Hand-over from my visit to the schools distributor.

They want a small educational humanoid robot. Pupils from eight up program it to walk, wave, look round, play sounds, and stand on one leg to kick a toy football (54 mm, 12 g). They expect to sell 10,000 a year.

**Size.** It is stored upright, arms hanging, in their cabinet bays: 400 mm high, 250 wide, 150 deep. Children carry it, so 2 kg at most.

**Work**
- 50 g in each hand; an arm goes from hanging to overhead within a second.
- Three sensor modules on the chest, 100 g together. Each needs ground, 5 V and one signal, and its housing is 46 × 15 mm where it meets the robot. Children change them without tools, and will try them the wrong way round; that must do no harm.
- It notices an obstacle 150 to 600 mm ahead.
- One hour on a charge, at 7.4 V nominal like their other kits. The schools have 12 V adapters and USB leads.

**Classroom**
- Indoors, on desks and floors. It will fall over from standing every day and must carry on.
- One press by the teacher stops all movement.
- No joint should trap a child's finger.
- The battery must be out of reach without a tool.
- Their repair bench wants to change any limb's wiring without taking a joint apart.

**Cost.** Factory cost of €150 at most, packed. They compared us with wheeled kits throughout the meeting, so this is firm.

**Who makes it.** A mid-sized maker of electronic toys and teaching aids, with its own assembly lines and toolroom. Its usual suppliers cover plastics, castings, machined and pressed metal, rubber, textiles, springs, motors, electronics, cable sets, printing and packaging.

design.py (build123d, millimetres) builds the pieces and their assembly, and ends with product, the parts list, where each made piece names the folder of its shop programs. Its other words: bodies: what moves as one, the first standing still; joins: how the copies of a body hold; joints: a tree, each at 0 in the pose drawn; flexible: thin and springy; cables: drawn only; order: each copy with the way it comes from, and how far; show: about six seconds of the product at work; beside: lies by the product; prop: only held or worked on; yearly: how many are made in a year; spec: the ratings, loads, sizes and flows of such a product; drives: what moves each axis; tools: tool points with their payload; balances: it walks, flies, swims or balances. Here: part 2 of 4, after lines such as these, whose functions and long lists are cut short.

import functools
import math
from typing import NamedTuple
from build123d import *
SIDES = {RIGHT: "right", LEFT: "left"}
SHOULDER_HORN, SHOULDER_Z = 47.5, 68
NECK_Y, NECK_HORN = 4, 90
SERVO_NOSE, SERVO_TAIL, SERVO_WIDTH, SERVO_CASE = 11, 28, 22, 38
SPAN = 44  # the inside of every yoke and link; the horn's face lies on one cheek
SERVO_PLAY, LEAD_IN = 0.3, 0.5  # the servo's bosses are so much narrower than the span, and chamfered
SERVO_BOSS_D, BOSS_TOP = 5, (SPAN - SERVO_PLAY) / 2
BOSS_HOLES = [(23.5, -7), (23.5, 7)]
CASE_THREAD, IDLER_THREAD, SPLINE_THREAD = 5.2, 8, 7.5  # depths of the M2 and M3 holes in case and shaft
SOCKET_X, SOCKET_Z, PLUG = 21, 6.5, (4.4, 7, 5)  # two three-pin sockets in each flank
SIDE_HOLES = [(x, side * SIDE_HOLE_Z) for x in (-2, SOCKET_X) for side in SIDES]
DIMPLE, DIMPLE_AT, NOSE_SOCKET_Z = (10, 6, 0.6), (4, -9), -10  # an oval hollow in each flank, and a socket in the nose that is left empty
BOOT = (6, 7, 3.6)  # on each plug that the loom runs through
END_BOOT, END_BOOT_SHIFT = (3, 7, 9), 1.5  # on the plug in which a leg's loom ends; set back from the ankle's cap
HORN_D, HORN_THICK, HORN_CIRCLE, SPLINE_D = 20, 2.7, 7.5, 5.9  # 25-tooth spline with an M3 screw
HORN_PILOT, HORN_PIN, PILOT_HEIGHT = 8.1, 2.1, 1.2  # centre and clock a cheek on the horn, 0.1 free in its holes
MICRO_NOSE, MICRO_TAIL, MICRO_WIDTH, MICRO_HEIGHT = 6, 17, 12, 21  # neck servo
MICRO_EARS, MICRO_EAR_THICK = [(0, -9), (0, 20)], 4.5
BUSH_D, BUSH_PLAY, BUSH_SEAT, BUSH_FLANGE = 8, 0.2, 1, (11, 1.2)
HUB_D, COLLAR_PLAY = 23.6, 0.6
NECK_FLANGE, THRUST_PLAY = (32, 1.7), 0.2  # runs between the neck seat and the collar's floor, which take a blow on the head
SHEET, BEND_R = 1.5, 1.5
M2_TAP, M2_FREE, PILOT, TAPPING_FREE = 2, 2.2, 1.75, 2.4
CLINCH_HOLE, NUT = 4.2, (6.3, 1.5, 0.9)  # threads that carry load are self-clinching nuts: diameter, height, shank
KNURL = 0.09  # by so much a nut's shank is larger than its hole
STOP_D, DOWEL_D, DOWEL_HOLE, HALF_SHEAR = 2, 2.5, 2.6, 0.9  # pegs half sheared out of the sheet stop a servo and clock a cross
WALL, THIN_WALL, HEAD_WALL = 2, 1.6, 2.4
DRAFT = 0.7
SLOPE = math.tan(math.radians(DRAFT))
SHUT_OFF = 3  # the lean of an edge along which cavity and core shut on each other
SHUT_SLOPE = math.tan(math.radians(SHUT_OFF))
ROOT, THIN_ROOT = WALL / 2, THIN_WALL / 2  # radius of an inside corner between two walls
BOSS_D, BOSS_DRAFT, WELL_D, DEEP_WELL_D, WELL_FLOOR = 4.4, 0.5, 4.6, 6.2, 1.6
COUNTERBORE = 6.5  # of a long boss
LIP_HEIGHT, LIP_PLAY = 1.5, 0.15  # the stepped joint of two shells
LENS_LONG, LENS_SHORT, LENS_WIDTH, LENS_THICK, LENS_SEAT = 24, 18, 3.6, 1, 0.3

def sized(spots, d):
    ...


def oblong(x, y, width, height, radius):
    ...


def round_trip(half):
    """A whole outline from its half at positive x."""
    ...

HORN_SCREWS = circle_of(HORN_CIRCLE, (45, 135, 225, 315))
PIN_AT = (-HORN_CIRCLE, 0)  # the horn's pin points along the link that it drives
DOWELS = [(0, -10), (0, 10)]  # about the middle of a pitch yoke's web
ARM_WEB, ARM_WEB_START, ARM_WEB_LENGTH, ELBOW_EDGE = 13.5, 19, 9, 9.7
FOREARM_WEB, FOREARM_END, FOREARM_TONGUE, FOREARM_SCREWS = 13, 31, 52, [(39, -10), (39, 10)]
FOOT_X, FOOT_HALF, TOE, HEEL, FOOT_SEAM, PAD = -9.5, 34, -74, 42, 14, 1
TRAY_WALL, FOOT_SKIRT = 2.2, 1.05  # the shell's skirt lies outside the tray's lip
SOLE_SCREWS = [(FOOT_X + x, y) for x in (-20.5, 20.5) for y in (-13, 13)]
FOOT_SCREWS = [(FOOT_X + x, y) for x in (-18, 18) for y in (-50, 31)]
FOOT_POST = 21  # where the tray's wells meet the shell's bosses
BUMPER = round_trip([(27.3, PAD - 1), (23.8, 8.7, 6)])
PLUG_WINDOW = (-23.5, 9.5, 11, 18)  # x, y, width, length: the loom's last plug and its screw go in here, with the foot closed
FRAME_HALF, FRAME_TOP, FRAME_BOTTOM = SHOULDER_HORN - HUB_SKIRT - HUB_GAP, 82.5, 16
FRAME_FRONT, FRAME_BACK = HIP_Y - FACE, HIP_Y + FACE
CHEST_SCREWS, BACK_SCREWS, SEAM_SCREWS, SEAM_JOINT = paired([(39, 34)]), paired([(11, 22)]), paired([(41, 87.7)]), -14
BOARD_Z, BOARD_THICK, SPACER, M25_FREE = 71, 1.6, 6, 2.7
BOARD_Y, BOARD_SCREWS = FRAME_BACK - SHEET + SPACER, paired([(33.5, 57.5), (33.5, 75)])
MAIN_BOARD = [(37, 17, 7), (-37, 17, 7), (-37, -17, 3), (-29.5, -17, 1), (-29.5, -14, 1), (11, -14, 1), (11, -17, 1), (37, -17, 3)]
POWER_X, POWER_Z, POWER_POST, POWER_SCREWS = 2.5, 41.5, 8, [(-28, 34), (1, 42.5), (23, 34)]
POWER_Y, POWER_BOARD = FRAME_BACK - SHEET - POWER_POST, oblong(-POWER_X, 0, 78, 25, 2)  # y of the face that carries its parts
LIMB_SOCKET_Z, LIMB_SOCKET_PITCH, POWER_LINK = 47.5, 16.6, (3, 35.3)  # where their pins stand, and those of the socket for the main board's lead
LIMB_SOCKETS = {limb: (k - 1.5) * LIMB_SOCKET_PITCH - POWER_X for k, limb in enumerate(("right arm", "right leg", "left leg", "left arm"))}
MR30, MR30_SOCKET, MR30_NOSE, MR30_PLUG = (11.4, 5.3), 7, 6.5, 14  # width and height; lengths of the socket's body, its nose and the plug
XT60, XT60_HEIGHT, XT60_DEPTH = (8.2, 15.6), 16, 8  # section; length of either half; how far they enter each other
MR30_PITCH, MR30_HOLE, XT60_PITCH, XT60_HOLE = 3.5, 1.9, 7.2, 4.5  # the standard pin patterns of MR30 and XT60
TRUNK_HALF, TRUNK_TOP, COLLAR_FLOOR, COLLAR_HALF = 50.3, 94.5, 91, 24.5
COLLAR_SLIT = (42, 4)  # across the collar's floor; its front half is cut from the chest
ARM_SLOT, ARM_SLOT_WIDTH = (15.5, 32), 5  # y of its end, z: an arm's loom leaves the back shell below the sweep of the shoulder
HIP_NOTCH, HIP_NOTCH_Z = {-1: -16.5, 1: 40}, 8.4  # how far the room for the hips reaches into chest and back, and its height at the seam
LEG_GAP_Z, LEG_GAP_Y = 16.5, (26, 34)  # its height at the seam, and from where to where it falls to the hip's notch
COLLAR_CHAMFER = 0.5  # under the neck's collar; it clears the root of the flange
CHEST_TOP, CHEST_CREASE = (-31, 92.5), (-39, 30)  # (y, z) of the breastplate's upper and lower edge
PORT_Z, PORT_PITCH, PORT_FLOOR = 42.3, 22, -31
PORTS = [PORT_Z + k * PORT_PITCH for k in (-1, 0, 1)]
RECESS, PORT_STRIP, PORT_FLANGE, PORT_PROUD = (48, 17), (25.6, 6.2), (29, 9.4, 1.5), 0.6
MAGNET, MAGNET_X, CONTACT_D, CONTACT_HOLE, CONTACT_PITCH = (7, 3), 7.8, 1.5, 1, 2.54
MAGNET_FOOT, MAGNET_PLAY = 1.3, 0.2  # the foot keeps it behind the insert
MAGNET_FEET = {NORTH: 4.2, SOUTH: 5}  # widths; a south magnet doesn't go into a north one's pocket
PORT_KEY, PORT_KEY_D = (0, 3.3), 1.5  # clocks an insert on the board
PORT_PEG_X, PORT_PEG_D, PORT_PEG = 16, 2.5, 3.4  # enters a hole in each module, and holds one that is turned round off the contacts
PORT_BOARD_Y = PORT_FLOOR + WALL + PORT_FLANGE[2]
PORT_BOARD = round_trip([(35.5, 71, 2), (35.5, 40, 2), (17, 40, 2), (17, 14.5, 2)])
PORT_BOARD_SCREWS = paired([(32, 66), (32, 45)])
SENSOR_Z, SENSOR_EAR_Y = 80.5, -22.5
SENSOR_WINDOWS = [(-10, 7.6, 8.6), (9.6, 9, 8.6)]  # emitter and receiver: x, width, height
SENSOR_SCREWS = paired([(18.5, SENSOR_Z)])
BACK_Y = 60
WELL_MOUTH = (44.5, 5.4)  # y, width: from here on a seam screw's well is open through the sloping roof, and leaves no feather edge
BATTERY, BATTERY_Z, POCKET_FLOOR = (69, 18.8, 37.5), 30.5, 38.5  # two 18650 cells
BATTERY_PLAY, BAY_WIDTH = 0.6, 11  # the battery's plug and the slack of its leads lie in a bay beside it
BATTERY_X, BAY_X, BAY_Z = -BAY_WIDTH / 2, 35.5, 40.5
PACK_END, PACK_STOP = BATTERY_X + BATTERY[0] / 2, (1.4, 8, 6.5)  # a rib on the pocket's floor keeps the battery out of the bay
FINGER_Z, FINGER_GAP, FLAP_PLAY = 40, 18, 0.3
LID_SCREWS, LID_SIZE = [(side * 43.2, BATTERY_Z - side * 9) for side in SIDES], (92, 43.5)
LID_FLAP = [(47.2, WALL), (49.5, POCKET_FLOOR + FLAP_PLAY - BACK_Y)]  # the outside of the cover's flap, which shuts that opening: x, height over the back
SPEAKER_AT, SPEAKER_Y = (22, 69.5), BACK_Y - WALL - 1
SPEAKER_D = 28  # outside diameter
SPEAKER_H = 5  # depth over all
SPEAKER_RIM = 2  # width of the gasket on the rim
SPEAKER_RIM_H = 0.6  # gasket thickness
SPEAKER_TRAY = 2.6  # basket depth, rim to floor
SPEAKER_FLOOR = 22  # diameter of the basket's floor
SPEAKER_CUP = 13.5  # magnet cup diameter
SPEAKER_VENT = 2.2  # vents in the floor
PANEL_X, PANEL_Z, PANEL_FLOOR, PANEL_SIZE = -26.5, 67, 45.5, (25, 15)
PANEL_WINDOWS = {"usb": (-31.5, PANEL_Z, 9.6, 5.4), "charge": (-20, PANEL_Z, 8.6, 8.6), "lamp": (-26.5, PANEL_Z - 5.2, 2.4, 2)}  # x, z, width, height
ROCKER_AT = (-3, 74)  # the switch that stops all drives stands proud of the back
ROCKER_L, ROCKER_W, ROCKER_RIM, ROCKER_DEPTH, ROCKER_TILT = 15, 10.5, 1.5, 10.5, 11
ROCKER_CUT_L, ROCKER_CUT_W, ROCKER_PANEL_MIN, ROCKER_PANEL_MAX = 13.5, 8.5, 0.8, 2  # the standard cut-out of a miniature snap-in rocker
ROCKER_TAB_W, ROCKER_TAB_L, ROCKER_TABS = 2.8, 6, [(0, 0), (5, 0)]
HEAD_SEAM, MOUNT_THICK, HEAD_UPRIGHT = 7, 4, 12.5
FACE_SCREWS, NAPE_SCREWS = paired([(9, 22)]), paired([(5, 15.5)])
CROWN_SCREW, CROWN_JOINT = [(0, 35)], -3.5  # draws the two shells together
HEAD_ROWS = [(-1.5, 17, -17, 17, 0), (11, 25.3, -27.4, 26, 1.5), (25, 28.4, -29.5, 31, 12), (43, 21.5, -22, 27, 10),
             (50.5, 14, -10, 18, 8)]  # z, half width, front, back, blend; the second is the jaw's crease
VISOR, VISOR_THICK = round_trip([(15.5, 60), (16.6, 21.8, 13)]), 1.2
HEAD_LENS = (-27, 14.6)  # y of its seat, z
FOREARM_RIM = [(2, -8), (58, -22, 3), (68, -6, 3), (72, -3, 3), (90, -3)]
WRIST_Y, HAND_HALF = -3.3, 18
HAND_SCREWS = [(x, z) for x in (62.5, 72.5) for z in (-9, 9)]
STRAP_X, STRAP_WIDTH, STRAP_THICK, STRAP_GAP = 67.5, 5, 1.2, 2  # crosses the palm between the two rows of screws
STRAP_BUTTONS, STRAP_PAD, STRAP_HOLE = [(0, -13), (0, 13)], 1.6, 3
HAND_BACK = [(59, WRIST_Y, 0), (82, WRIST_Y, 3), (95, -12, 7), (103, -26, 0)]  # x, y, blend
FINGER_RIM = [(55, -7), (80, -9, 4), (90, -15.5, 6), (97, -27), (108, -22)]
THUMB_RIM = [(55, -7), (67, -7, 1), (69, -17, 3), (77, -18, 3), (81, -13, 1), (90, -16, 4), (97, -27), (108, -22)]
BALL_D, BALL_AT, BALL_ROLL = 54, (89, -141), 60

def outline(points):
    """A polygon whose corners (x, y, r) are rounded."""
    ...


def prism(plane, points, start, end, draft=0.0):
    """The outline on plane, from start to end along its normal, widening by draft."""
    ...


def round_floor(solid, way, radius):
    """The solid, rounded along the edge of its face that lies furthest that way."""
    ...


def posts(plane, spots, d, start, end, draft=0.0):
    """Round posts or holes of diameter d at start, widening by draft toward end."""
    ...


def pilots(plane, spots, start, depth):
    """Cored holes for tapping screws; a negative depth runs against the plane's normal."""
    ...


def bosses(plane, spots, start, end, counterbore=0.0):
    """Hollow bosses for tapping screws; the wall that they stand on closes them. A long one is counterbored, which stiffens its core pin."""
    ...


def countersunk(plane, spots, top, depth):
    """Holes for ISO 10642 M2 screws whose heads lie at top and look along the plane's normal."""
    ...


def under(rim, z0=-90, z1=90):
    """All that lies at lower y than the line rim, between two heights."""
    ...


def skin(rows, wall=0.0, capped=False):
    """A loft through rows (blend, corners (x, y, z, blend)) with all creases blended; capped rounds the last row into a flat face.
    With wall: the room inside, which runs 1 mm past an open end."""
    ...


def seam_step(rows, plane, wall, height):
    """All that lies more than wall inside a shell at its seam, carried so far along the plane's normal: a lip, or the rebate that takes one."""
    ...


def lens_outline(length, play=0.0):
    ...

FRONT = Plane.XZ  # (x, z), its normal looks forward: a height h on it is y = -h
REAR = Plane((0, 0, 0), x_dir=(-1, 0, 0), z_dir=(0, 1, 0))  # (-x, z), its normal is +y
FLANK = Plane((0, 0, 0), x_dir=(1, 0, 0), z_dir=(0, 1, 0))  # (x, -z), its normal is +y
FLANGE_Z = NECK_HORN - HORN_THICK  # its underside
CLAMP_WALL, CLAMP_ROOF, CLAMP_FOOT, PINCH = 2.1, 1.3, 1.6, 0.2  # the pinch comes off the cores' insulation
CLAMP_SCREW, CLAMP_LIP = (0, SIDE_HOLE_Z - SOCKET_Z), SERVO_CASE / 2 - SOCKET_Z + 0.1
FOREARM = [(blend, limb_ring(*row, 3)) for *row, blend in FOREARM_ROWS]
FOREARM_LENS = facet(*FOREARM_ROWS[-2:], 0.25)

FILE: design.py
def elbow_reliefs():
    """Only a tongue reaches up between the ears of the elbow cover."""
    return [prism(FRONT, [(-8, side * 21.8), (7, side * 23), (15.5, side * 23.2, 1), (16.1, side * 35), (-8, side * 35)], 20, -40, SHUT_OFF) for side in SIDES]


def make_forearm_shell():
    with BuildPart() as room:
        add(skin(FOREARM, THIN_WALL))
        add(posts(FLANK, FOREARM_SCREWS, BOSS_D, FOREARM_WEB, 25, DRAFT), mode=Mode.SUBTRACT)
        for z in (-15, -5, 5, 15):  # ribs stiffen the tongue and bear on the bracket on both sides of its screws
            rib = prism(FLANK, oblong(FOREARM_TONGUE / 2 - 1, z, FOREARM_TONGUE, 1.1, 0.1), SERVO_WIDTH / 2 + 0.4, 22, DRAFT)
            add(rib - under([(ARM_WEB_START - 3, SERVO_WIDTH / 2), (ARM_WEB_START - 0.4, FOREARM_WEB)]), mode=Mode.SUBTRACT)
    with BuildPart() as wrist:  # four bosses carry the hand
        add(bosses(FLANK, HAND_SCREWS, WRIST_Y, 20, COUNTERBORE))
        add(skin(FOREARM, THIN_WALL / 2), mode=Mode.INTERSECT)
    with BuildPart() as shell:
        add(skin(FOREARM))
        add(room.part, mode=Mode.SUBTRACT)
        add(under(FOREARM_RIM), mode=Mode.SUBTRACT)
        add(elbow_reliefs(), mode=Mode.SUBTRACT)
        add(wrist.part)
        add(pilots(FLANK, FOREARM_SCREWS, FOREARM_WEB, 5.6), mode=Mode.SUBTRACT)
        add(prism(FOREARM_LENS, lens_outline(LENS_SHORT, 0.1), -LENS_SEAT, 1), mode=Mode.SUBTRACT)
    return shell.part


def hand_ring(x, y):
    return [(x, v, side * (HAND_HALF - v * SLOPE), 3) for v, side in ((y, 1), (-45, 1), (-45, -1), (y, -1))]


HAND = [(blend, hand_ring(x, y)) for x, y, blend in HAND_BACK]
FINGER_PITCH = 9


def hand_rim():
    return under(FINGER_RIM, z1=0).fuse(under(THUMB_RIM, z0=0))


@functools.cache
def make_left_hand():
    """Four rigid fingers, a thumb, and a tongue that is screwed into the forearm."""
    with BuildPart() as grooves:
        with Locations(*[(100, -20, k * FINGER_PITCH) for k in (-1, 0, 1)]):
            Box(26, 40, 1.2)
        add(skin(HAND, 0.5), mode=Mode.SUBTRACT)
    with BuildPart() as hand:
        add(skin(HAND))
        add(skin(HAND, WALL), mode=Mode.SUBTRACT)
        add(hand_rim(), mode=Mode.SUBTRACT)
        add(grooves.part, mode=Mode.SUBTRACT)
        add(posts(FLANK, HAND_SCREWS, TAPPING_FREE, WRIST_Y - 3, 0), mode=Mode.SUBTRACT)
        add(posts(FLANK, [(STRAP_X + x, z) for x, z in STRAP_BUTTONS], STRAP_HOLE, WRIST_Y - 3, 0), mode=Mode.SUBTRACT)
    return hand.part


def make_right_hand():
    with BuildPart() as hand:
        add(mirror(make_left_hand(), about=Plane.XY, mode=Mode.PRIVATE))
    return hand.part


def make_palm_strap():
    """Lies on the palm at z = 0; the button at each end snaps through the hand."""
    middle, top = STRAP_BUTTONS[1][1], STRAP_GAP + STRAP_THICK
    inner, outer = middle - STRAP_PAD, middle + STRAP_PAD
    with BuildPart() as strap:
        with BuildSketch(Plane.YZ):
            add(outline(round_trip([(inner, STRAP_GAP), (inner, 0), (outer, 0), (outer, top, 1)])))
        extrude(amount=STRAP_WIDTH / 2, both=True)
        add(posts(Plane.XY, STRAP_BUTTONS, STRAP_HOLE - 0.1, 0.5, -WALL - 0.5))
        add(posts(Plane.XY, STRAP_BUTTONS, 2.4, -WALL - 1.8, -WALL - 0.05, 27))
    return strap.part


def make_lens(length):
    with BuildPart() as lens:
        with BuildSketch():
            add(outline(lens_outline(length)))
        extrude(amount=LENS_THICK)
        fillet(lens.faces().sort_by(Axis.Z)[-1].edges(), 0.4)
    return lens.part


def make_long_lens():
    return make_lens(LENS_LONG)


def make_short_lens():
    return make_lens(LENS_SHORT)


# ================================================================ foot
def foot_ring(half, toe, heel, z_toe, z_heel, blend):
    return [(FOOT_X + x, y, z, blend) for x, y, z in ((-half, toe, z_toe), (half, toe, z_toe), (half, heel, z_heel), (-half, heel, z_heel))]


FOOT_SHELL = [(0, foot_ring(FOOT_HALF + 0.2, TOE - 0.2, HEEL + 0.1, FOOT_SEAM - 3, FOOT_SEAM - 3, 13)),
              (4, foot_ring(FOOT_HALF - 1, TOE + 1, HEEL - 0.8, 21, 25, 13)),
              (3.5, foot_ring(27, -38, HEEL - 4, 34.5, 34.5, 6))]
SOLE_TRAY = [(0, foot_ring(FOOT_HALF + 0.1, TOE - 0.1, HEEL + 0.1, FOOT_SEAM + 3, FOOT_SEAM + 3, 13)),
             (4, foot_ring(FOOT_HALF - 0.5, TOE + 0.5, HEEL - 0.5, 6, 6, 13)),
             (2.5, foot_ring(FOOT_HALF - 3, TOE + 2.5, HEEL - 2.5, PAD, PAD, 11))]


FOOT_PARTING = Plane.XY.offset(FOOT_SEAM)
FOOT_REVEAL = 0.4  # the skirt stops short of the tray, and leaves a groove round the foot
FOOT_RIM = FOOT_PARTING.offset(FOOT_REVEAL)


def foot_rebate():
    return seam_step(SOLE_TRAY, FOOT_RIM, FOOT_SKIRT, LIP_HEIGHT + LIP_PLAY - FOOT_REVEAL)


def ankle_opening():
    """Room for the ankle cross: a slot along the foot, and a saddle across it that is lower on the outside."""
    with BuildPart() as opening:
        add(prism(Plane.XY, oblong(0, 1, 39.6, 55.6, 4), 27, 40, SHUT_OFF))
        add(prism(Plane.XY, oblong(-12.5, 4, 20, 20, 2), 27, 40, SHUT_OFF))  # for the roll yoke's lobe
        add(prism(Plane.XY, oblong(*PLUG_WINDOW, 3), 29, 40, SHUT_OFF))
        add(prism(Plane.XY, oblong(22, 6, 20, 16, 3), 28, 40, SHUT_OFF))  # for its other lobe
        saddle = prism(FRONT, [(-50, 23.3), (-20, 23.3), (0, 27.6), (35, 27.6), (35, 40), (-50, 40)], -6, 26)
        add(saddle & prism(Plane.XY, oblong(0, -10, 110, 28, 2), 23, 40, SHUT_OFF))
    return opening.part


@functools.cache
def make_right_foot_shell():
    with BuildPart() as room:
        add(skin(FOOT_SHELL, WALL, capped=True))
        add(bosses(Plane.XY, FOOT_SCREWS, FOOT_POST, 36), mode=Mode.SUBTRACT)
    with BuildPart() as shell:
        add(skin(FOOT_SHELL, capped=True))
        add(room.part, mode=Mode.SUBTRACT)
        split(bisect_by=FOOT_RIM)
        add([foot_rebate(), ankle_opening()], mode=Mode.SUBTRACT)
    return shell.part


BUMPER_SEAT = Plane((FOOT_X, TOE + 4.6, 0), x_dir=(1, 0, 0), z_dir=(0, -1, -0.18))  # leans forward like the tray's toe


def bumper_room(grown=0.0):
    half = [(x + grown, y + grown * (y > PAD), *(v + grown for v in r)) for x, y, *r in BUMPER[:2]]
    return prism(BUMPER_SEAT, round_trip([(half[0][0], -3), half[1]]), -grown * (grown > 1), 10)


def sole_pockets():
    """What is sunk into the tray from below."""
    wells = [a.fuse(b) for a, b in zip(posts(Plane.XY, FOOT_SCREWS, WELL_D, FOOT_POST - WELL_FLOOR, 0, 1),
                                       posts(Plane.XY, FOOT_SCREWS, TAPPING_FREE, FOOT_POST, FOOT_POST - WELL_FLOOR))]
    return [bumper_room(0.1), *wells, *countersunk(-Plane.XY, [(x, -y) for x, y in SOLE_SCREWS], -PAD, 3)]


def make_sole_tray():
    """It is symmetric about its own middle, and serves both feet."""
    with BuildPart() as room:
        add(skin(SOLE_TRAY, TRAY_WALL, capped=True))
        add(prism(Plane.YZ, [(TOE - 5, 0), (TOE + 6.5, 0), (TOE + 5, 10.5), (TOE - 5, 11.5)], FOOT_X - 40, FOOT_X + 40), mode=Mode.SUBTRACT)  # backs the bumper's seat
    with BuildPart() as tray:
        add(skin(SOLE_TRAY, capped=True))
        split(bisect_by=FOOT_PARTING, keep=Keep.BOTTOM)
        add(seam_step(SOLE_TRAY, FOOT_PARTING, FOOT_SKIRT + LIP_PLAY, LIP_HEIGHT))
        add(room.part, mode=Mode.SUBTRACT)
        add(posts(Plane.XY, FOOT_SCREWS, WELL_D + 2 * THIN_WALL, FOOT_POST, PAD + 1, 1))
        add(sole_pockets(), mode=Mode.SUBTRACT)
    return tray.part


def make_left_foot_shell():
    with BuildPart() as shell:
        add(mirror(make_right_foot_shell(), about=Plane.YZ, mode=Mode.PRIVATE))
    return shell.part


def make_toe_bumper():
    with BuildPart() as bumper:
        add(BUMPER_SEAT.to_local_coords(skin(SOLE_TRAY, capped=True)))
        add(BUMPER_SEAT.to_local_coords(bumper_room()), mode=Mode.INTERSECT)
    return bumper.part


SOLE_PAD = oblong(0, (TOE + HEEL) / 2 + 0.5, 2 * FOOT_HALF - 11, HEEL - TOE - 11, 8)
SOLE_PAD_HOLES = sized([(x - FOOT_X, y) for x, y in SOLE_SCREWS + FOOT_SCREWS], 5)  # the screws come out with the pad left on


def make_sole_pad():
    with BuildPart() as pad:
        with BuildSketch():
            add(outline(SOLE_PAD))
            for x, y, d in SOLE_PAD_HOLES:
                with Locations((x, y)):
                    Circle(d / 2, mode=Mode.SUBTRACT)
        extrude(amount=PAD)
    return pad.part


# ================================================================ trunk
def breast(z):
    """y of the breastplate at that height."""
    (y0, z0), (y1, z1) = CHEST_TOP, CHEST_CREASE
    return y0 + (y1 - y0) * (z - z0) / (z1 - z0)


def seam_ring(y):
    return round_trip([(50, y, TRUNK_TOP + 0.1, 4), (TRUNK_HALF, y, 45, 15), (49.4, y, -6.6, 24)])


CHEST = [(0, seam_ring(3)),
         (5, round_trip([(49.2, -24, 93.8, 4), (49.6, -22, 48, 15), (48.4, -21, -5.6, 24)])),
         (6, round_trip([(48.6, -29, 93.3, 4), (46.8, -30, 50, 15), (43.2, -30.5, 2, 20)])),
         (2.5, round_trip([(46.6, breast(90.5), 90.5, 4), (40.5, breast(52), 52, 12), (34, *CHEST_CREASE, 12)]))]
BACK = [(0, seam_ring(-3)),
        (6, round_trip([(49.1, 43, 93.5, 4), (49.5, 43, 45, 15), (48.4, 43, -5.5, 24)])),
        (3.5, round_trip([(47, BACK_Y, 88, 8), (47.5, BACK_Y, 45, 15), (46.5, BACK_Y, 2, 12)]))]


def collar(way, grown=0.0):
    """The trough in which the head turns; way is -1 in the chest and 1 in the back."""
    trough = round_trip([(COLLAR_HALF + 2.5 + grown, 100), (COLLAR_HALF + grown, COLLAR_FLOOR - grown, 1 + grown)])
    return prism(FRONT, trough, 4 * way, -70 * way, 1)


def open_seat(d):
    """A round seat about the origin that opens toward -x, between leaning flanks."""
    with BuildSketch() as seat:
        with BuildLine():
            arc = CenterArc((0, 0), d / 2, SHUT_OFF - 90, 180 - 2 * SHUT_OFF)
            mouth = arc @ 1 + arc % 1 * (ARM_SLOT[0] + WALL)
            Polyline(arc @ 1, mouth, (mouth.X, -mouth.Y), arc @ 0)
        make_face()
    return seat.sketch


def side_notches(way):
    """The collars of the shoulders, and in the back the slots for the arms' looms; way is -1 in the chest and 1 in the back."""
    seats = [(0, SHOULDER_Z, HUB_D + COLLAR_PLAY)]
    if way > 0:
        seats.append((ARM_SLOT[0] - ARM_SLOT_WIDTH / 2, ARM_SLOT[1], ARM_SLOT_WIDTH))
    with BuildPart() as notches:
        for y, z, d in seats:
            for side in SIDES:
                with BuildSketch(Plane((side * FRAME_HALF, y, z), x_dir=(0, way, 0), z_dir=(side, 0, 0))):
                    add(open_seat(d))
                extrude(amount=TRUNK_HALF + 5 - FRAME_HALF)
    return notches.part


def neck_notch(way):
    """The neck's collar, the face under it on which the flange bears, and the slit in the chest."""
    bore, seat, width = HUB_D + COLLAR_PLAY, FLANGE_Z + NECK_FLANGE[1] + THRUST_PLAY, NECK_FLANGE[0] + 1
    with BuildPart() as notch:
        with BuildSketch(Plane((0, NECK_Y, seat), x_dir=(0, way, 0))) as plan:
            add(open_seat(bore))
        extrude(amount=4 * WALL)
        with BuildSketch(Plane((0, NECK_Y, seat + COLLAR_CHAMFER), x_dir=(0, way, 0), z_dir=(0, 0, -1))):
            add(plan.sketch_local)
        extrude(amount=2 * COLLAR_CHAMFER, taper=-45)
        add(prism(FRONT, oblong(0, seat - 1, width, 2, 0.2), -NECK_Y - way * width / 2, 5 * way, BOSS_DRAFT))
        if way < 0:
            add(prism(Plane.XY, oblong(0, 0, *COLLAR_SLIT, 1), COLLAR_FLOOR - 5, COLLAR_FLOOR + 6))
    return notch.part


def hip_notch(way):
    """Room for the hips, and in the back for the legs' looms; way is -1 in the chest and 1 in the back."""
    start, reach = -5 * way, HIP_NOTCH[way]
    corners = [(start, LEG_GAP_Z), (LEG_GAP_Y[0], LEG_GAP_Z, 4), (LEG_GAP_Y[1], HIP_NOTCH_Z, 2)] if way > 0 else [(start, HIP_NOTCH_Z)]
    edge = [(y, z - way * y * SHUT_SLOPE, *radius) for y, z, *radius in [*corners, (reach, HIP_NOTCH_Z, 4)]]
    return prism(Plane.YZ, [(start, -40), *edge, (reach, -40)], -90, 90)


def seam_notches(way):
    """Openings that start at the seam."""
    return [side_notches(way), neck_notch(way), hip_notch(way)]


def chest_pockets():
    """The collar, and the three module recesses with their slots."""
    cuts = [collar(-1)]
    for z in PORTS:
        cuts += [round_floor(prism(FRONT, oblong(0, z, *RECESS, 1.5), -PORT_FLOOR, 42, 9), (0, 1, 0), ROOT),
                 prism(FRONT, oblong(0, z, PORT_STRIP[0] + 0.3, PORT_STRIP[1] + 0.3, PORT_STRIP[1] / 2 + 0.1), -PORT_FLOOR - 3, -PORT_FLOOR + 1)]
    return cuts


def sensor_windows():
    return [prism(FRONT, oblong(x, SENSOR_Z, w, h, 0.6), 28, 40) for x, w, h in SENSOR_WINDOWS]


def chest_rebate():
    return seam_step(CHEST, FRONT, WALL / 2 - 0.05, LIP_HEIGHT + LIP_PLAY) - collar(-1, WALL + 0.05)


def chest_grooves():
    """They core out the two bars between the recesses from behind."""
    bars = [(z + PORT_PITCH / 2, min(-breast(z + PORT_PITCH / 2) - WALL, 3.5 - PORT_FLOOR)) for z in PORTS[:-1]]
    return [prism(FRONT, oblong(0, z, RECESS[0] - 1, 1, 0.3), front, -PORT_FLOOR - WALL - 0.5, 8) for z, front in bars]


SENSOR_PAD, SENSOR_PAD_PROUD = (34, 18, 2.5), 0.3  # round the range sensor's windows, down to the top recess: width, height and corner radius


def sensor_pad():
    face = Plane((0, breast(SENSOR_Z), SENSOR_Z), x_dir=(1, 0, 0), z_dir=(0, -1, breast(1) - breast(0)))
    return prism(face, oblong(0, -2, *SENSOR_PAD), SENSOR_PAD_PROUD, -1.2, 30)


def make_chest():
    bib = Plane((0, breast(77) + 0.4, 77), x_dir=(1, 0, 0), z_dir=(0, -1, 0.17))
    with BuildPart() as scoop:  # the collar runs out on both sides of the sensor's pad
        add(prism(bib, round_trip([(COLLAR_HALF + 1.5, 18), (19.8, 0, 1)]), 0, 5, 20))
    with BuildPart() as room:
        add(skin(CHEST, WALL, capped=True))
        add(collar(-1, WALL), mode=Mode.SUBTRACT)
        fillet(room.edges(Select.NEW).filter_by(lambda edge: edge.center().Y < 0), ROOT)
        backing = prism(FRONT, oblong(0, PORT_Z, RECESS[0] + 2 * WALL, RECESS[1] + 2 * PORT_PITCH + 2 * WALL, 3.5), -PORT_FLOOR - WALL, 42, 6)
        add(round_floor(backing, (0, 1, 0), ROOT + WALL), mode=Mode.SUBTRACT)
        fillet(room.edges(Select.NEW), ROOT)
        add(chest_grooves())
        for spots, y, counterbore in ((SEAM_SCREWS, SEAM_JOINT, COUNTERBORE), (CHEST_SCREWS, FRAME_FRONT, COUNTERBORE), (PORT_BOARD_SCREWS, PORT_BOARD_Y, 0),
                                      (SENSOR_SCREWS, SENSOR_EAR_Y, 0)):
            add(bosses(FRONT, spots, -y, 42, counterbore), mode=Mode.SUBTRACT)
    with BuildPart() as chest:
        add(skin(CHEST, capped=True))
        add(room.part, mode=Mode.SUBTRACT)
        split(bisect_by=FRONT)
        add(chest_rebate(), mode=Mode.SUBTRACT)
        add(seam_notches(-1), mode=Mode.SUBTRACT)
        add(scoop.part, mode=Mode.SUBTRACT)
        add(sensor_pad())
        for cut in chest_pockets() + sensor_windows():
            add(cut, mode=Mode.SUBTRACT)
        add(pilots(FRONT, PORT_BOARD_SCREWS, -PORT_BOARD_Y, 5.6), mode=Mode.SUBTRACT)
        add(posts(FRONT, [(PORT_PEG_X, z) for z in PORTS], PORT_PEG_D, PORT_PEG - PORT_FLOOR, -PORT_FLOOR - 1, DRAFT))
    return chest.part


def battery_pocket(grown=0.0):
    """Takes the battery and the bay beside it, and runs out through the side at the plug."""
    width, height = (side + BATTERY_PLAY + 2 * grown for side in (BATTERY[0], BATTERY[2]))
    plans = oblong(0, BATTERY_Z, width + BAY_WIDTH, height, 2 + grown), oblong(TRUNK_HALF - 5, FINGER_Z, 30, FINGER_GAP + 2 * grown, 2 + grown)
    pocket, opening = (round_floor(prism(FRONT, plan, grown - POCKET_FLOOR, -BACK_Y - 1, 1), (0, -1, 0), ROOT + grown) for plan in plans)
    return pocket.fuse(opening)


def pack_stop():
    thick, length, height = PACK_STOP
    return prism(FRONT, oblong(PACK_END + BATTERY_PLAY / 2 + thick / 2, BATTERY_Z - length - 2, thick - 0.2, length, 0.3), -POCKET_FLOOR - height, 1 - POCKET_FLOOR, 1)


def panel_well(grown=0.0):
    well = prism(FRONT, oblong(PANEL_X, PANEL_Z, *(side + 2 * grown for side in PANEL_SIZE), 3 + grown), grown - PANEL_FLOOR, -BACK_Y - 1, 3)
    return round_floor(well, (0, -1, 0), ROOT + grown)


SPEAKER_SLOT_PITCH = 4


def back_pockets():
    """The collar, the battery's pocket, the well for the sockets, the switch's cut-out, the speaker's slots and the screw holes."""
    x, z = SPEAKER_AT
    slots = [prism(FRONT, oblong(x, z + k * SPEAKER_SLOT_PITCH, 22 - 2.5 * k * k, 2, 0.95), 2.6 - BACK_Y, -BACK_Y - 1) for k in range(-2, 3)]
    windows = [prism(FRONT, oblong(*window, 0.8), 3 - PANEL_FLOOR, -PANEL_FLOOR - 1) for window in PANEL_WINDOWS.values()]
    floor = SEAM_JOINT + WELL_FLOOR
    mouths = [prism(FRONT, oblong(x, z + 5, WELL_MOUTH[1], 10, 0.5), -WELL_MOUTH[0], -BACK_Y - 1, 1) for x, z in SEAM_SCREWS]
    return [collar(1), battery_pocket() - pack_stop(), panel_well(), *slots, *windows, *mouths,
            prism(FRONT, oblong(*ROCKER_AT, ROCKER_CUT_W, ROCKER_CUT_L + 0.2, 0.1), 2.6 - BACK_Y, -BACK_Y - 1),
            *posts(FRONT, SEAM_SCREWS, DEEP_WELL_D, -floor, -BACK_Y - 1, BOSS_DRAFT), *posts(FRONT, SEAM_SCREWS, TAPPING_FREE, -SEAM_JOINT, -floor - 1),
            *pilots(FRONT, LID_SCREWS, -BACK_Y, 6), prism(FRONT, oblong(BAY_X, BAY_Z, XT60[0] + 0.8, XT60[1] + 0.8, 1), 2.5 - POCKET_FLOOR, -POCKET_FLOOR - 2 * ROOT),
            *countersunk(REAR, BACK_SCREWS, POCKET_FLOOR, 5)]


def seam_tubes():
    """The two screw wells reach past the seam to the chest's bosses."""
    return posts(FRONT, SEAM_SCREWS, DEEP_WELL_D + 2.2, -SEAM_JOINT, -BACK_Y - 1, BOSS_DRAFT)

def make_back_shell():
    with BuildPart() as ring:  # centres the speaker
        add(posts(FRONT, [SPEAKER_AT], SPEAKER_D + 2.6, 1.5 - SPEAKER_Y, -BACK_Y))
        add(posts(FRONT, [SPEAKER_AT], SPEAKER_D + 0.3, 2 - SPEAKER_Y, -SPEAKER_Y), mode=Mode.SUBTRACT)
        add(posts(FRONT, [SPEAKER_AT], SPEAKER_D - 2.6, -SPEAKER_Y, -BACK_Y), mode=Mode.SUBTRACT)
    with BuildPart() as room:
        add(skin(BACK, WALL, capped=True))
        for wall in (collar(1, THIN_WALL), battery_pocket(1.8), panel_well(1.8)):
            add(wall, mode=Mode.SUBTRACT)
            fillet(room.edges(Select.NEW).filter_by(lambda edge: edge.center().Y > 0), ROOT)
        add(ring.part, mode=Mode.SUBTRACT)
        add([prism(FRONT, oblong(x, z + 5, 5.6, 10, 0.5), 0, -BACK_Y - 1, BOSS_DRAFT) for x, z in SEAM_SCREWS], mode=Mode.SUBTRACT)  # the wells hang from the roof
        add(posts(FRONT, LID_SCREWS, BOSS_D + 1.4, 7.5 - BACK_Y, -BACK_Y, DRAFT), mode=Mode.SUBTRACT)
        add(posts(FRONT, BACK_SCREWS, 6, -FRAME_BACK, -POCKET_FLOOR), mode=Mode.SUBTRACT)
        add(seam_tubes(), mode=Mode.SUBTRACT)
    with BuildPart() as back:
        add(skin(BACK, capped=True))
        split(bisect_by=FRONT, keep=Keep.BOTTOM)
        add(seam_step(CHEST, FRONT, WALL / 2 - 0.05 + LIP_PLAY, LIP_HEIGHT) - collar(1, WALL + 0.5))
        add(room.part, mode=Mode.SUBTRACT)
        add([tube.split(FRONT) for tube in seam_tubes()])
        add(seam_notches(1), mode=Mode.SUBTRACT)
        for cut in back_pockets():
            add(cut, mode=Mode.SUBTRACT)
    return back.part


def flap_plan():
    """The opening in the shell's side, less play, as the battery cover sees it."""
    plan, foot = oblong(-TRUNK_HALF, FINGER_Z - BATTERY_Z, 16, FINGER_GAP - 2 * FLAP_PLAY, 0.5), LID_FLAP[1][1]
    return prism(Plane.XY, plan, foot, 0, 1)


def make_battery_cover():
    """Lies on the backpack at z = 0; its lip enters the pocket, and its flap hangs in the opening beside the plug."""
    (x0, top), (x1, foot) = LID_FLAP
    with BuildPart() as flap:
        section = [(4 - x0, top), (-x0, top, 1.5), (-x1, foot), (THIN_WALL - x1, foot), (THIN_WALL - x0, 0), (4 - x0, 0)]
        add(prism(FRONT, section, -LID_SIZE[1], LID_SIZE[1]))
        plan = flap_plan()
        add(plan.fuse(Solid.extrude(plan.faces().sort_by(Axis.Z)[-1], (0, 0, WALL))), mode=Mode.INTERSECT)
        fillet(flap.faces().sort_by(Axis.Z)[0].edges().sort_by(SortBy.LENGTH)[:2], ROOT)  # clears the opening's round corners
    with BuildPart() as cover:
        with BuildSketch():
            RectangleRounded(*LID_SIZE, 5)
        extrude(amount=WALL)
        fillet(cover.faces().sort_by(Axis.Z)[-1].edges(), 1)
        with BuildSketch():
            RectangleRounded(BATTERY[0] + BAY_WIDTH + 0.8, BATTERY[2] + 0.8, 2.2)
            offset(amount=-1.2, mode=Mode.SUBTRACT)
        extrude(amount=-1.1)
        add(flap.part)
        with Locations(*[(-x, z - BATTERY_Z) for x, z in LID_SCREWS]):
            Hole(TAPPING_FREE / 2)
    return cover.part


FOAM, FOAM_CORNER = (60, 13, 2), 3  # one pad on each side of the battery, squeezed by a third


def make_battery_foam():
    with BuildPart() as foam:
        with BuildSketch():
            RectangleRounded(*FOAM[:2], FOAM_CORNER)
        extrude(amount=FOAM[2])
    return foam.part


PORT_FACE = PORT_FLANGE[2] + WALL + PORT_PROUD
CONTACTS = [(k * CONTACT_PITCH, 0) for k in (-1, 0, 1)]  # ground, signal, 5 V


def make_port_insert():
    """Lies on the port board at z = 0; its flange is trapped behind the chest, and the magnets behind it."""
    with BuildPart() as insert:
        with BuildSketch():
            SlotOverall(*PORT_FLANGE[:2])
        extrude(amount=PORT_FLANGE[2])
        with BuildSketch():
            SlotOverall(*PORT_STRIP)
        extrude(amount=PORT_FACE)
        chamfer(insert.faces().sort_by(Axis.Z)[-1].edges(), 0.3)
        add(posts(Plane.XY, [PORT_KEY], PORT_KEY_D, 0, -1.2))
        for pole in MAGNET_FEET:
            with Locations((pole * MAGNET_X, 0)):
                add(make_magnet(pole, MAGNET_PLAY), mode=Mode.SUBTRACT)
        with Locations(*CONTACTS):
            Hole(CONTACT_D / 2 + 0.1)
    return insert.part


def make_port_board():
    with BuildPart() as board:
        with BuildSketch():
            add(outline(PORT_BOARD))
            with Locations(*PORT_BOARD_SCREWS):
                Circle(TAPPING_FREE / 2, mode=Mode.SUBTRACT)
            with Locations(*[(x, z) for x, _ in CONTACTS for z in PORTS]):
                Circle(CONTACT_HOLE / 2, mode=Mode.SUBTRACT)
            with Locations(*[(PORT_KEY[0], z + PORT_KEY[1]) for z in PORTS]):
                Circle(PORT_KEY_D / 2 + 0.1, mode=Mode.SUBTRACT)
        extrude(amount=BOARD_THICK)
    return board.part


def make_board(corners, holes):
    with BuildPart() as board:
        with BuildSketch():
            add(outline(corners))
            for x, y, d in holes:
                with Locations((x, y)):
                    Circle(d / 2, mode=Mode.SUBTRACT)
        extrude(amount=BOARD_THICK)
    return board.part


MAIN_HOLES, POWER_HOLES = ([(-x, z - middle) for x, z in spots] for spots, middle in ((BOARD_SCREWS, BOARD_Z), (POWER_SCREWS, POWER_Z)))
POST_SPIGOT = 2.8  # of a solder standoff


def make_main_board():
    return make_board(MAIN_BOARD, sized(MAIN_HOLES, M25_FREE))


def make_power_board():
    battery = [(-BAY_X, BAY_Z - POWER_Z + side * XT60_PITCH / 2) for side in SIDES]
    limbs = [(k * MR30_PITCH - x, LIMB_SOCKET_Z - POWER_Z) for x in LIMB_SOCKETS.values() for k in (-1, 0, 1)]
    return make_board(POWER_BOARD, sized(POWER_HOLES, POST_SPIGOT + 0.2) + sized(battery, XT60_HOLE) + sized(limbs, MR30_HOLE))


# ================================================================ head
def head_rows(way):
    """The face (way -1) or the back of the head (way 1), carried on past the seam."""
    rows = []
    for k, (z, half, front, back, blend) in enumerate(HEAD_ROWS):
        depth = abs((front if way < 0 else back) - HEAD_SEAM)
        lean = {0: SHUT_SLOPE, len(HEAD_ROWS) - 1: -0.05}.get(k, 0)  # draft on the open end and on the crown
        corners = [(half + 0.3, -12, 3), (half - 0.025 * depth * 0.6, 0.6 * depth, 0.5 * depth), (0.5 * half, depth, 0.4 * half)]
        rows.append((blend, round_trip([(x, HEAD_SEAM + way * d, z + lean * d, b) for x, d, b in corners])))
    return rows


FACE_SHELL, HEAD_BACK = head_rows(-1), head_rows(1)
HEAD_PARTING = FRONT.offset(-HEAD_SEAM)
HEAD_LENS_SEAT = Plane((0, *HEAD_LENS), x_dir=(-1, 0, 0), z_dir=(0, -1, -0.14))
CHIN = round_trip([(14, -5), (12.5, 7.5, 9)])


def visor_window(play=0.0):
    return prism(FRONT, [(x + math.copysign(play, x), z - play, *r) for x, z, *r in VISOR], -HEAD_SEAM - 1, 36, DRAFT)


HEAD_SKIRT = 1.2  # the rear shell's wall outside the face shell's lip


def head_rebate():
    return seam_step(FACE_SHELL, HEAD_PARTING, HEAD_SKIRT, -LIP_HEIGHT - LIP_PLAY)


def make_face_shell():
    with BuildPart() as recess:
        add(visor_window(0.1))
        add(skin(FACE_SHELL, VISOR_THICK + 0.05, capped=True), mode=Mode.SUBTRACT)
    with BuildPart() as room:
        add(skin(FACE_SHELL, HEAD_WALL, capped=True))
        add(bosses(FRONT, FACE_SCREWS, HEAD_UPRIGHT, 35, COUNTERBORE) + bosses(FRONT, CROWN_SCREW, -CROWN_JOINT, 35, COUNTERBORE), mode=Mode.SUBTRACT)
    with BuildPart() as shell:
        add(skin(FACE_SHELL, capped=True))
        split(bisect_by=HEAD_PARTING)
        add(seam_step(FACE_SHELL, HEAD_PARTING, HEAD_SKIRT + LIP_PLAY, -LIP_HEIGHT))
        add(room.part, mode=Mode.SUBTRACT)
        add(recess.part, mode=Mode.SUBTRACT)
        add(prism(FRONT, CHIN, 5, 36), mode=Mode.SUBTRACT)
        add(prism(HEAD_LENS_SEAT, lens_outline(LENS_SHORT, 0.1), 0, 4), mode=Mode.SUBTRACT)
    return shell.part


def make_visor():
    with BuildPart() as visor:
        add(skin(FACE_SHELL, capped=True))
        add(skin(FACE_SHELL, VISOR_THICK, capped=True), mode=Mode.SUBTRACT)
        split(bisect_by=HEAD_PARTING)
        add(visor_window(), mode=Mode.INTERSECT)
    return visor.part


HEAD_WELLS = [(NAPE_SCREWS, WELL_D, M2_FREE, HEAD_UPRIGHT), (CROWN_SCREW, DEEP_WELL_D, TAPPING_FREE, CROWN_JOINT)]  # spots, well, hole, y of the joint


def head_wells():
    return [a.fuse(b) for spots, well, hole, y in HEAD_WELLS
            for a, b in zip(posts(REAR, spots, well, y + WELL_FLOOR, 36, DRAFT), posts(REAR, spots, hole, y - 1, y + WELL_FLOOR))]


def make_rear_head_shell():
    """Two screw wells reach forward to the head bracket, and one to the face shell."""
    with BuildPart() as tubes:
        for spots, well, _, y in HEAD_WELLS:
            add(posts(REAR, spots, well + 2 * THIN_WALL, y, 36, DRAFT))
        add(skin(HEAD_BACK, WALL / 2, capped=True), mode=Mode.INTERSECT)
    with BuildPart() as shell:
        add(skin(HEAD_BACK, capped=True))
        add(skin(HEAD_BACK, WALL, capped=True), mode=Mode.SUBTRACT)
        split(bisect_by=HEAD_PARTING, keep=Keep.BOTTOM)
        add(head_rebate(), mode=Mode.SUBTRACT)
        add(tubes.part)
        add(head_wells(), mode=Mode.SUBTRACT)
    return shell.part


def make_neck_mount():
    """Closes the head from below and shows under the chin."""
    with BuildPart() as mount:
        with BuildSketch(Plane.XZ):
            with BuildLine():
                Polyline((BUSH_D / 2 + 0.1, 0), (12.3, 0), (17.1, 4.3), (17.3, 9), (15.7, 9), (15.5, 5), (11.8, THIN_WALL), (BUSH_D / 2 + 0.1, THIN_WALL),
                         close=True)
            make_face()
        revolve(axis=Axis.Z)
        add(posts(Plane.XY, HORN_SCREWS, 5, MOUNT_THICK, 1, DRAFT))
        with Locations(*HORN_SCREWS):
            Hole(M2_FREE / 2)
        with Locations(*DOWELS):
            Hole(DOWEL_HOLE / 2 + 0.05)
    return mount.part


# ================================================================ bought pieces
def make_servo_case():
    middle, half = (SERVO_TAIL - SERVO_NOSE) / 2, SERVO_CASE / 2
    plan = [(-SERVO_NOSE, -SERVO_WIDTH / 2, 7), (SERVO_TAIL, -SERVO_WIDTH / 2, 1.5), (SERVO_TAIL, SERVO_WIDTH / 2, 1.5), (-SERVO_NOSE, SERVO_WIDTH / 2, 7)]
    with BuildPart() as case:
        with BuildSketch():
            add(outline(plan))
        extrude(amount=half, both=True)
        chamfer(case.faces().filter_by(Axis.Z).edges(), 0.6)
        for z in (-11, 11):  # seams of gear cover and back cover
            with BuildSketch(Plane.XY.offset(z)):
                add(outline(plan))
                offset(amount=-0.3, mode=Mode.SUBTRACT)
            extrude(amount=0.15, both=True, mode=Mode.SUBTRACT)
        with Locations(*BOSS_HOLES):
            Cylinder(SERVO_BOSS_D / 2, 2 * BOSS_TOP)
        ends = case.edges().group_by(Axis.Z)
        chamfer(ends[0] + ends[-1], LEAD_IN)
        for way in (-1, 1):
            add(posts(Plane.XY, BOSS_HOLES, M2_TAP, way * BOSS_TOP, way * (BOSS_TOP - CASE_THREAD)), mode=Mode.SUBTRACT)
            add(posts(FRONT, SIDE_HOLES, M2_TAP, way * SERVO_WIDTH / 2, way * (SERVO_WIDTH / 2 - CASE_THREAD)), mode=Mode.SUBTRACT)
            with Locations(*[(SOCKET_X, way * SERVO_WIDTH / 2, z) for z in (-SOCKET_Z, SOCKET_Z)]):
                Box(PLUG[0], 2 * PLUG[2], PLUG[1], mode=Mode.SUBTRACT)
            with BuildSketch(FRONT.offset(way * SERVO_WIDTH / 2)):
                with Locations(DIMPLE_AT):
                    SlotOverall(*DIMPLE[:2], rotation=90)
            extrude(amount=-way * DIMPLE[2], taper=30, mode=Mode.SUBTRACT)
        with Locations((-SERVO_NOSE, 0, NOSE_SOCKET_Z)):
            Box(2 * PLUG[2], PLUG[1], PLUG[0], mode=Mode.SUBTRACT)
        with Locations((0, 0, half)):
            Hole(SPLINE_D / 2 + 0.05, 5)
        with Locations(Location((0, 0, -half), (180, 0, 0))):
            CounterBoreHole(1.5, BUSH_D / 2, BUSH_SEAT, BUSH_SEAT + IDLER_THREAD)
    return case.part


def make_servo_output():
    """The output shaft with its disc horn, whose face lies at z = 0."""
    with BuildPart() as output:
        Cylinder(HORN_D / 2, HORN_THICK, align=(Align.CENTER, Align.CENTER, Align.MAX))
        chamfer(output.faces().sort_by(Axis.Z)[-1].edges(), 0.3)
        Cylinder(SPLINE_D / 2, (SPAN - SERVO_CASE) / 2 + 5, align=(Align.CENTER, Align.CENTER, Align.MAX))
        add(posts(Plane.XY, [(0, 0)], HORN_PILOT, 0, PILOT_HEIGHT) + posts(Plane.XY, [PIN_AT], HORN_PIN, 0, PILOT_HEIGHT))
        chamfer(output.edges().group_by(Axis.Z)[-1], 0.3)
        with Locations((0, 0, PILOT_HEIGHT)):
            Hole(1.5, SPLINE_THREAD)
        with Locations(*HORN_SCREWS):
            Hole(M2_TAP / 2)
    return output.part


MICRO_TOP = NECK_HORN - FRAME_TOP - (SPAN - SERVO_CASE) / 2  # of its case, above the ears' underside


def make_micro_servo_case():
    with BuildPart() as case:
        with BuildSketch(Plane.XY.offset(MICRO_TOP)):
            with Locations((0, (MICRO_TAIL - MICRO_NOSE) / 2)):
                RectangleRounded(MICRO_WIDTH, MICRO_NOSE + MICRO_TAIL, 1)
        extrude(amount=-MICRO_HEIGHT)
        with BuildSketch():
            with Locations((0, (MICRO_TAIL - MICRO_NOSE) / 2)):
                RectangleRounded(MICRO_WIDTH, MICRO_EARS[1][1] - MICRO_EARS[0][1] + 5, 1)
            with Locations(*MICRO_EARS):
                Circle(M2_TAP / 2, mode=Mode.SUBTRACT)
        extrude(amount=MICRO_EAR_THICK)
        with Locations((0, 0, MICRO_TOP)):
            Hole(SPLINE_D / 2 + 0.05, 5)
    return case.part


def make_plug(boot=BOOT):
    """Seated in its socket below z = 0."""
    with BuildPart() as plug:
        Box(PLUG[0] + 0.04, PLUG[1] + 0.04, PLUG[2], align=(Align.CENTER, Align.CENTER, Align.MAX))
        Box(*boot, align=(Align.CENTER, Align.CENTER, Align.MIN))
    return plug.part


def make_end_plug():
    """For the right foot or the left: its boot stands up through the foot shell."""
    with BuildPart() as plug:
        add(make_plug((PLUG[0] + 0.6, PLUG[1] + 0.6, 0.8)))
        with BuildSketch():
            with Locations((0, END_BOOT_SHIFT)):
                RectangleRounded(*END_BOOT[:2], 1)
        extrude(amount=END_BOOT[2])
        with BuildSketch():
            SlotCenterPoint((0, CLAMP_SCREW[1] - 1), CLAMP_SCREW, PLUG[0] + 0.6)
            with Locations(CLAMP_SCREW):
                Circle(M2_FREE / 2, mode=Mode.SUBTRACT)
        extrude(amount=CLAMP_FOOT)
    return plug.part


def make_screw(d, length, head_d, head, point=0.0):
    """Pan head with a cross recess; point is the tip of a tapping screw."""
    with BuildPart() as screw:
        Cylinder(head_d / 2, head, align=(Align.CENTER, Align.CENTER, Align.MIN))
        fillet(screw.edges().sort_by(Axis.Z)[-1], head / 2)
        Cylinder(d / 2, length, align=(Align.CENTER, Align.CENTER, Align.MAX))
        chamfer(screw.edges().sort_by(Axis.Z)[0], point or d / 8)
        with BuildSketch(Plane.XY.offset(head)):
            Rectangle(0.55 * head_d, 0.12 * head_d)
            Rectangle(0.12 * head_d, 0.55 * head_d)
        extrude(amount=-0.6 * head, mode=Mode.SUBTRACT)
    return screw.part


def make_countersunk_screw(length):
    with BuildPart() as screw:
        Cone(1, 2.24, 1.24, align=(Align.CENTER, Align.CENTER, Align.MAX))
        Cylinder(1, length, align=(Align.CENTER, Align.CENTER, Align.MAX))
        with BuildSketch():
            RegularPolygon(0.65, 6, major_radius=False)
        extrude(amount=-0.9, mode=Mode.SUBTRACT)
    return screw.part


def make_spacer():
    """A self-clinching standoff M2.5, flush with the sheet's far face at z = 0."""
    with BuildPart() as spacer:
        Cylinder(CLINCH_HOLE / 2, SPACER, align=(Align.CENTER, Align.CENTER, Align.MIN))
        Hole(1.25)
    return spacer.part


def make_power_post():
    """A solder standoff M2 that stands on the board at z = 0."""
    with BuildPart() as post:
        Cylinder(2.2, POWER_POST, align=(Align.CENTER, Align.CENTER, Align.MIN))
        Cylinder(POST_SPIGOT / 2, 1.4, align=(Align.CENTER, Align.CENTER, Align.MAX))
        Hole(M2_TAP / 2)
    return post.part


def make_clinch_nut():
    """Its body stands on the sheet at z = 0, and its knurled shank is clinched in."""
    d, height, shank = NUT
    with BuildPart() as nut:
        Cylinder(d / 2, height, align=(Align.CENTER, Align.CENTER, Align.MIN))
        Cylinder((CLINCH_HOLE + KNURL) / 2, shank, align=(Align.CENTER, Align.CENTER, Align.MAX))
        Hole(M2_TAP / 2)
    return nut.part


def make_magnet(pole, play=0.0):
    with BuildPart() as magnet:
        with BuildSketch():
            SlotOverall(MAGNET[0] + play, MAGNET[1] + play)
        extrude(amount=PORT_FACE)
        with BuildSketch():
            RectangleRounded(MAGNET[0] + play, MAGNET_FEET[pole] + play, 0.5)
        extrude(amount=MAGNET_FOOT + play / 2)
    return magnet.part


def make_contact():
    with BuildPart() as contact:
        Cylinder(CONTACT_D / 2, PORT_FACE, align=(Align.CENTER, Align.CENTER, Align.MIN))
        Cylinder(0.45, BOARD_THICK + 0.8, align=(Align.CENTER, Align.CENTER, Align.MAX))
    return contact.part


def make_range_sensor():
    """Sizes of the GP2Y0A21: its ears bear on z = 0, and it looks along z."""
    with BuildPart() as sensor:
        Box(29.5, 13, 6.3, align=(Align.CENTER, Align.CENTER, Align.MAX))
        with BuildSketch():
            SlotCenterToCenter(2 * SENSOR_SCREWS[1][0], 7.5)
            with Locations(*[(x, 0) for x, _ in SENSOR_SCREWS]):
                Circle(1.6, mode=Mode.SUBTRACT)
        extrude(amount=-SHEET)
        Box(29.5, 8.4, 6.3, align=(Align.CENTER, Align.CENTER, Align.MIN))
        for x, width, height in SENSOR_WINDOWS:
            with BuildSketch():
                with Locations((x, 0)):
                    RectangleRounded(width - 0.4, height - 0.4, 0.5)
            extrude(amount=9.2)
    return sensor.part


def make_battery():
    """Two 18650 cells side by side in a sleeve, with the protection board at one end."""
    with BuildPart() as battery:
        with BuildSketch(Plane.YZ):
            SlotOverall(BATTERY[2], BATTERY[1], rotation=90)
        extrude(amount=BATTERY[0] / 2, both=True)
        fillet(battery.faces().filter_by(Axis.X).edges(), 1)
    return battery.part


def keyed(size, inset=0.0):
    """The section of a power connector; two bevels are its key."""
    x, y = (side / 2 - inset for side in size)
    return [(-x, -y), (x, -y), (x, y - 1.5), (x - 1.5, y), (1.5 - x, y), (-x, y - 1.5)]


def make_connector(size, length, hollow=0.0, nose=0.0):
    """One half, from z = 0: it ends in a hollow, or in a nose that enters the other's."""
    with BuildPart() as half:
        with BuildSketch():
            add(outline(keyed(size)))
        extrude(amount=length - nose)
        with BuildSketch(Plane.XY.offset(length)):
            add(outline(keyed(size, 0.7 if hollow else 0.68)))
        extrude(amount=-hollow - nose, mode=Mode.SUBTRACT if hollow else Mode.ADD)
    return half.part


def make_battery_socket():
    return make_connector(XT60, XT60_HEIGHT, hollow=XT60_DEPTH)


def make_battery_plug():
    return make_connector(XT60, XT60_HEIGHT, nose=XT60_DEPTH)


def make_limb_socket():
    return make_connector(MR30, MR30_SOCKET + MR30_NOSE, nose=MR30_NOSE)


def make_limb_plug():
    return make_connector(MR30, MR30_PLUG, hollow=MR30_NOSE)


def make_rocker_housing():
    with BuildPart() as housing:
        with Locations((0, 0, ROCKER_RIM / 2)):
            Box(ROCKER_L, ROCKER_W, ROCKER_RIM)
        fillet(housing.edges().filter_by(Axis.Z), 1)
        chamfer(housing.faces().sort_by(Axis.Z)[-1].edges(), 0.5)
        with Locations((0, 0, -ROCKER_DEPTH / 2)):
            Box(ROCKER_CUT_L - 0.3, ROCKER_CUT_W - 0.3, ROCKER_DEPTH)
        with BuildSketch(Plane.XZ):  # snap wedges at both ends; their slopes take every panel thickness
            end = ROCKER_CUT_L / 2 - 0.2
            Polygon((end, -ROCKER_PANEL_MIN), (end + 0.75, -ROCKER_PANEL_MAX - 0.4), (end, -ROCKER_DEPTH * 0.65), align=None)
            mirror(about=Plane.YZ)
        extrude(amount=ROCKER_CUT_W * 0.22, both=True)
        with Locations((0, 0, -2.5 - ROCKER_L / 10)):  # well for the rocker
            Box(ROCKER_CUT_L - 2.3, ROCKER_CUT_W - 1.7, ROCKER_L, align=(Align.CENTER, Align.CENTER, Align.MIN), mode=Mode.SUBTRACT)
        with Locations(Location((0, 0, ROCKER_RIM / 2), (90, 0, 0))):
            Cylinder(0.65, ROCKER_CUT_W - 0.8, mode=Mode.SUBTRACT)  # the rocker's pivots snap in here
        with Locations(*[(x, y, -ROCKER_DEPTH - ROCKER_TAB_L / 2) for x, y in ROCKER_TABS]):
            Box(0.8, ROCKER_TAB_W, ROCKER_TAB_L)
        with Locations(*[Location((x, y, -ROCKER_DEPTH - ROCKER_TAB_L * 0.6), (0, 90, 0)) for x, y in ROCKER_TABS]):
            Cylinder(ROCKER_TAB_W / 7, 2, mode=Mode.SUBTRACT)
    return housing.part


def make_rocker_rocker():
    r, slope = ROCKER_CUT_L / 2 - 1.3, math.tan(math.radians(ROCKER_TILT))
    top = ROCKER_RIM / 2 + 0.3  # height of the V's bottom above the pivot
    with BuildPart() as level:
        with BuildSketch(Plane.XZ):
            Circle(r)
            Polygon((0, top), (r, top + r * slope), (r, -2), (-r, -2), (-r, top + r * slope), align=None, mode=Mode.INTERSECT)
        extrude(amount=ROCKER_CUT_W / 2 - 1, both=True)
        with Locations(Location((0, 0, 0), (90, 0, 0))):
            Cylinder(0.6, ROCKER_CUT_W - 0.9)
        with BuildSketch(Plane(Location((0.55 * r, 0, top + 0.55 * r * slope), (0, -ROCKER_TILT, 0)))):
            Rectangle(r * 0.4, 0.6)  # I: on
        extrude(amount=-0.2, mode=Mode.SUBTRACT)
        with BuildSketch(Plane(Location((-0.55 * r, 0, top + 0.55 * r * slope), (0, ROCKER_TILT, 0)))):
            Circle(r * 0.2)  # O: off
            Circle(r * 0.2 - 0.5, mode=Mode.SUBTRACT)
        extrude(amount=-0.2, mode=Mode.SUBTRACT)
    with BuildPart() as rocker:  # drawn off, its O end pressed
        with Locations(Location((0, 0, ROCKER_RIM / 2), (0, -ROCKER_TILT, 0))):
            add(level.part)
    return rocker.part


def make_speaker_basket():
    a, b, g = SPEAKER_D / 2 - SPEAKER_RIM - 0.8, SPEAKER_FLOOR / 2, -SPEAKER_RIM_H
    with BuildPart() as basket:
        with BuildSketch(Plane.XZ):  # 0.5 mm sheet, pressed to a tray with a flat rim
            with BuildLine():
                Polyline((0, -SPEAKER_TRAY), (b, -SPEAKER_TRAY), (a, g), (SPEAKER_D / 2, g), (SPEAKER_D / 2, g - 0.5), (a + 0.5, g - 0.5),
                         (b + 0.4, -SPEAKER_TRAY - 0.5), (0, -SPEAKER_TRAY - 0.5), close=True)
            make_face()
        revolve(axis=Axis.Z)
        with PolarLocations((SPEAKER_CUP + SPEAKER_FLOOR) / 4, 6):
            Cylinder(SPEAKER_VENT / 2, 100, mode=Mode.SUBTRACT)
        with Locations((0, 0, -SPEAKER_H)):
            Cylinder(SPEAKER_CUP / 2, SPEAKER_H - SPEAKER_TRAY, align=(Align.CENTER, Align.CENTER, Align.MIN))  # the magnet in its cup
        fillet(basket.edges().group_by(Axis.Z)[0], 0.5)
    return basket.part


def make_speaker_cone():
    a, g, c = SPEAKER_D / 2 - SPEAKER_RIM, -SPEAKER_RIM_H, SPEAKER_CUP * 0.36
    roll, low = 0.07 * SPEAKER_D, -SPEAKER_TRAY + 0.6
    with BuildPart() as cone:
        with BuildSketch(Plane.XZ):  # rim, roll, cone and dome: one curve drawn twice, 0.25 mm apart
            with BuildLine():
                for up in (0, 0.25):
                    Line((a - 0.02, g + up), (a - 0.8, g + up))
                    ThreePointArc((a - 0.8, g + up), (a - 0.8 - roll / 2, g + up + 0.1 * roll), (a - 0.8 - roll, g + up))
                    Line((a - 0.8 - roll, g + up), (c, low + up))
                    ThreePointArc((c, low + up), (c / 2, low + up + 0.19 * c), (0, low + up + 0.25 * c))
                Line((a - 0.02, g), (a - 0.02, g + 0.25))
                Line((0, low + 0.25 * c), (0, low + 0.25 * c + 0.25))
            make_face()
        revolve(axis=Axis.Z)
    return cone.part


def make_speaker_gasket():
    with BuildPart() as gasket:
        Cylinder(SPEAKER_D / 2, SPEAKER_RIM_H, align=(Align.CENTER, Align.CENTER, Align.MAX))
        Cylinder(SPEAKER_D / 2 - SPEAKER_RIM, SPEAKER_RIM_H, align=(Align.CENTER, Align.CENTER, Align.MAX), mode=Mode.SUBTRACT)
    return gasket.part


def make_speaker_terminals():
    wide = (SPEAKER_FLOOR - SPEAKER_CUP) / 2 - 0.6
    with BuildPart() as terminals:
        with Locations((0, -(SPEAKER_FLOOR + SPEAKER_CUP) / 4, -SPEAKER_TRAY - 0.5)):
            Box(SPEAKER_CUP * 0.38, wide, 0.6, align=(Align.CENTER, Align.CENTER, Align.MAX))
        with Locations((-SPEAKER_CUP * 0.1, -(SPEAKER_FLOOR + SPEAKER_CUP) / 4, -SPEAKER_TRAY - 1.1),
                       (SPEAKER_CUP * 0.1, -(SPEAKER_FLOOR + SPEAKER_CUP) / 4, -SPEAKER_TRAY - 1.1)):
            Cylinder(min(wide, SPEAKER_CUP * 0.2) * 0.4, 0.2, align=(Align.CENTER, Align.CENTER, Align.MAX))  # solder
    return terminals.part


def make_ball():
    """A toy football; its twelve pentagons are sunk a little."""
    gold = (1 + math.sqrt(5)) / 2
    corners = [Vector(*(p[k:] + p[:k])).normalized() for a in (-1, 1) for b in (-gold, gold) for p in [(0, a, b)] for k in range(3)]
    with BuildPart() as panels:
        for way in corners:
            neighbour = max((c for c in corners if c != way), key=way.dot)
            with BuildSketch(Plane(way * (BALL_D / 2 - 3), x_dir=neighbour - way * way.dot(neighbour), z_dir=way)):
                RegularPolygon(BALL_D / 6.5, 5, rotation=36)
            extrude(amount=4)
        Sphere(BALL_D / 2 - 0.8, rotation=(20, 10, 0), mode=Mode.SUBTRACT)
    with BuildPart() as ball:
        Sphere(BALL_D / 2, rotation=(20, 10, 0))
        add(panels.part, mode=Mode.SUBTRACT)
    return ball.part


# ================================================================ layout
places, bodies, joints, drives, joins, cables = {}, {"trunk": []}, [], [], [], []
FLIP = Rot(180, 0, 0)
UP, DOWN, AHEAD, BEHIND = (0, 0, 1), (0, 0, -1), (0, -1, 0), (0, 1, 0)


def frame(base, origin=(0, 0, 0), x=(1, 0, 0), z=UP):
    return base * Location(Plane(origin, x_dir=x, z_dir=z))
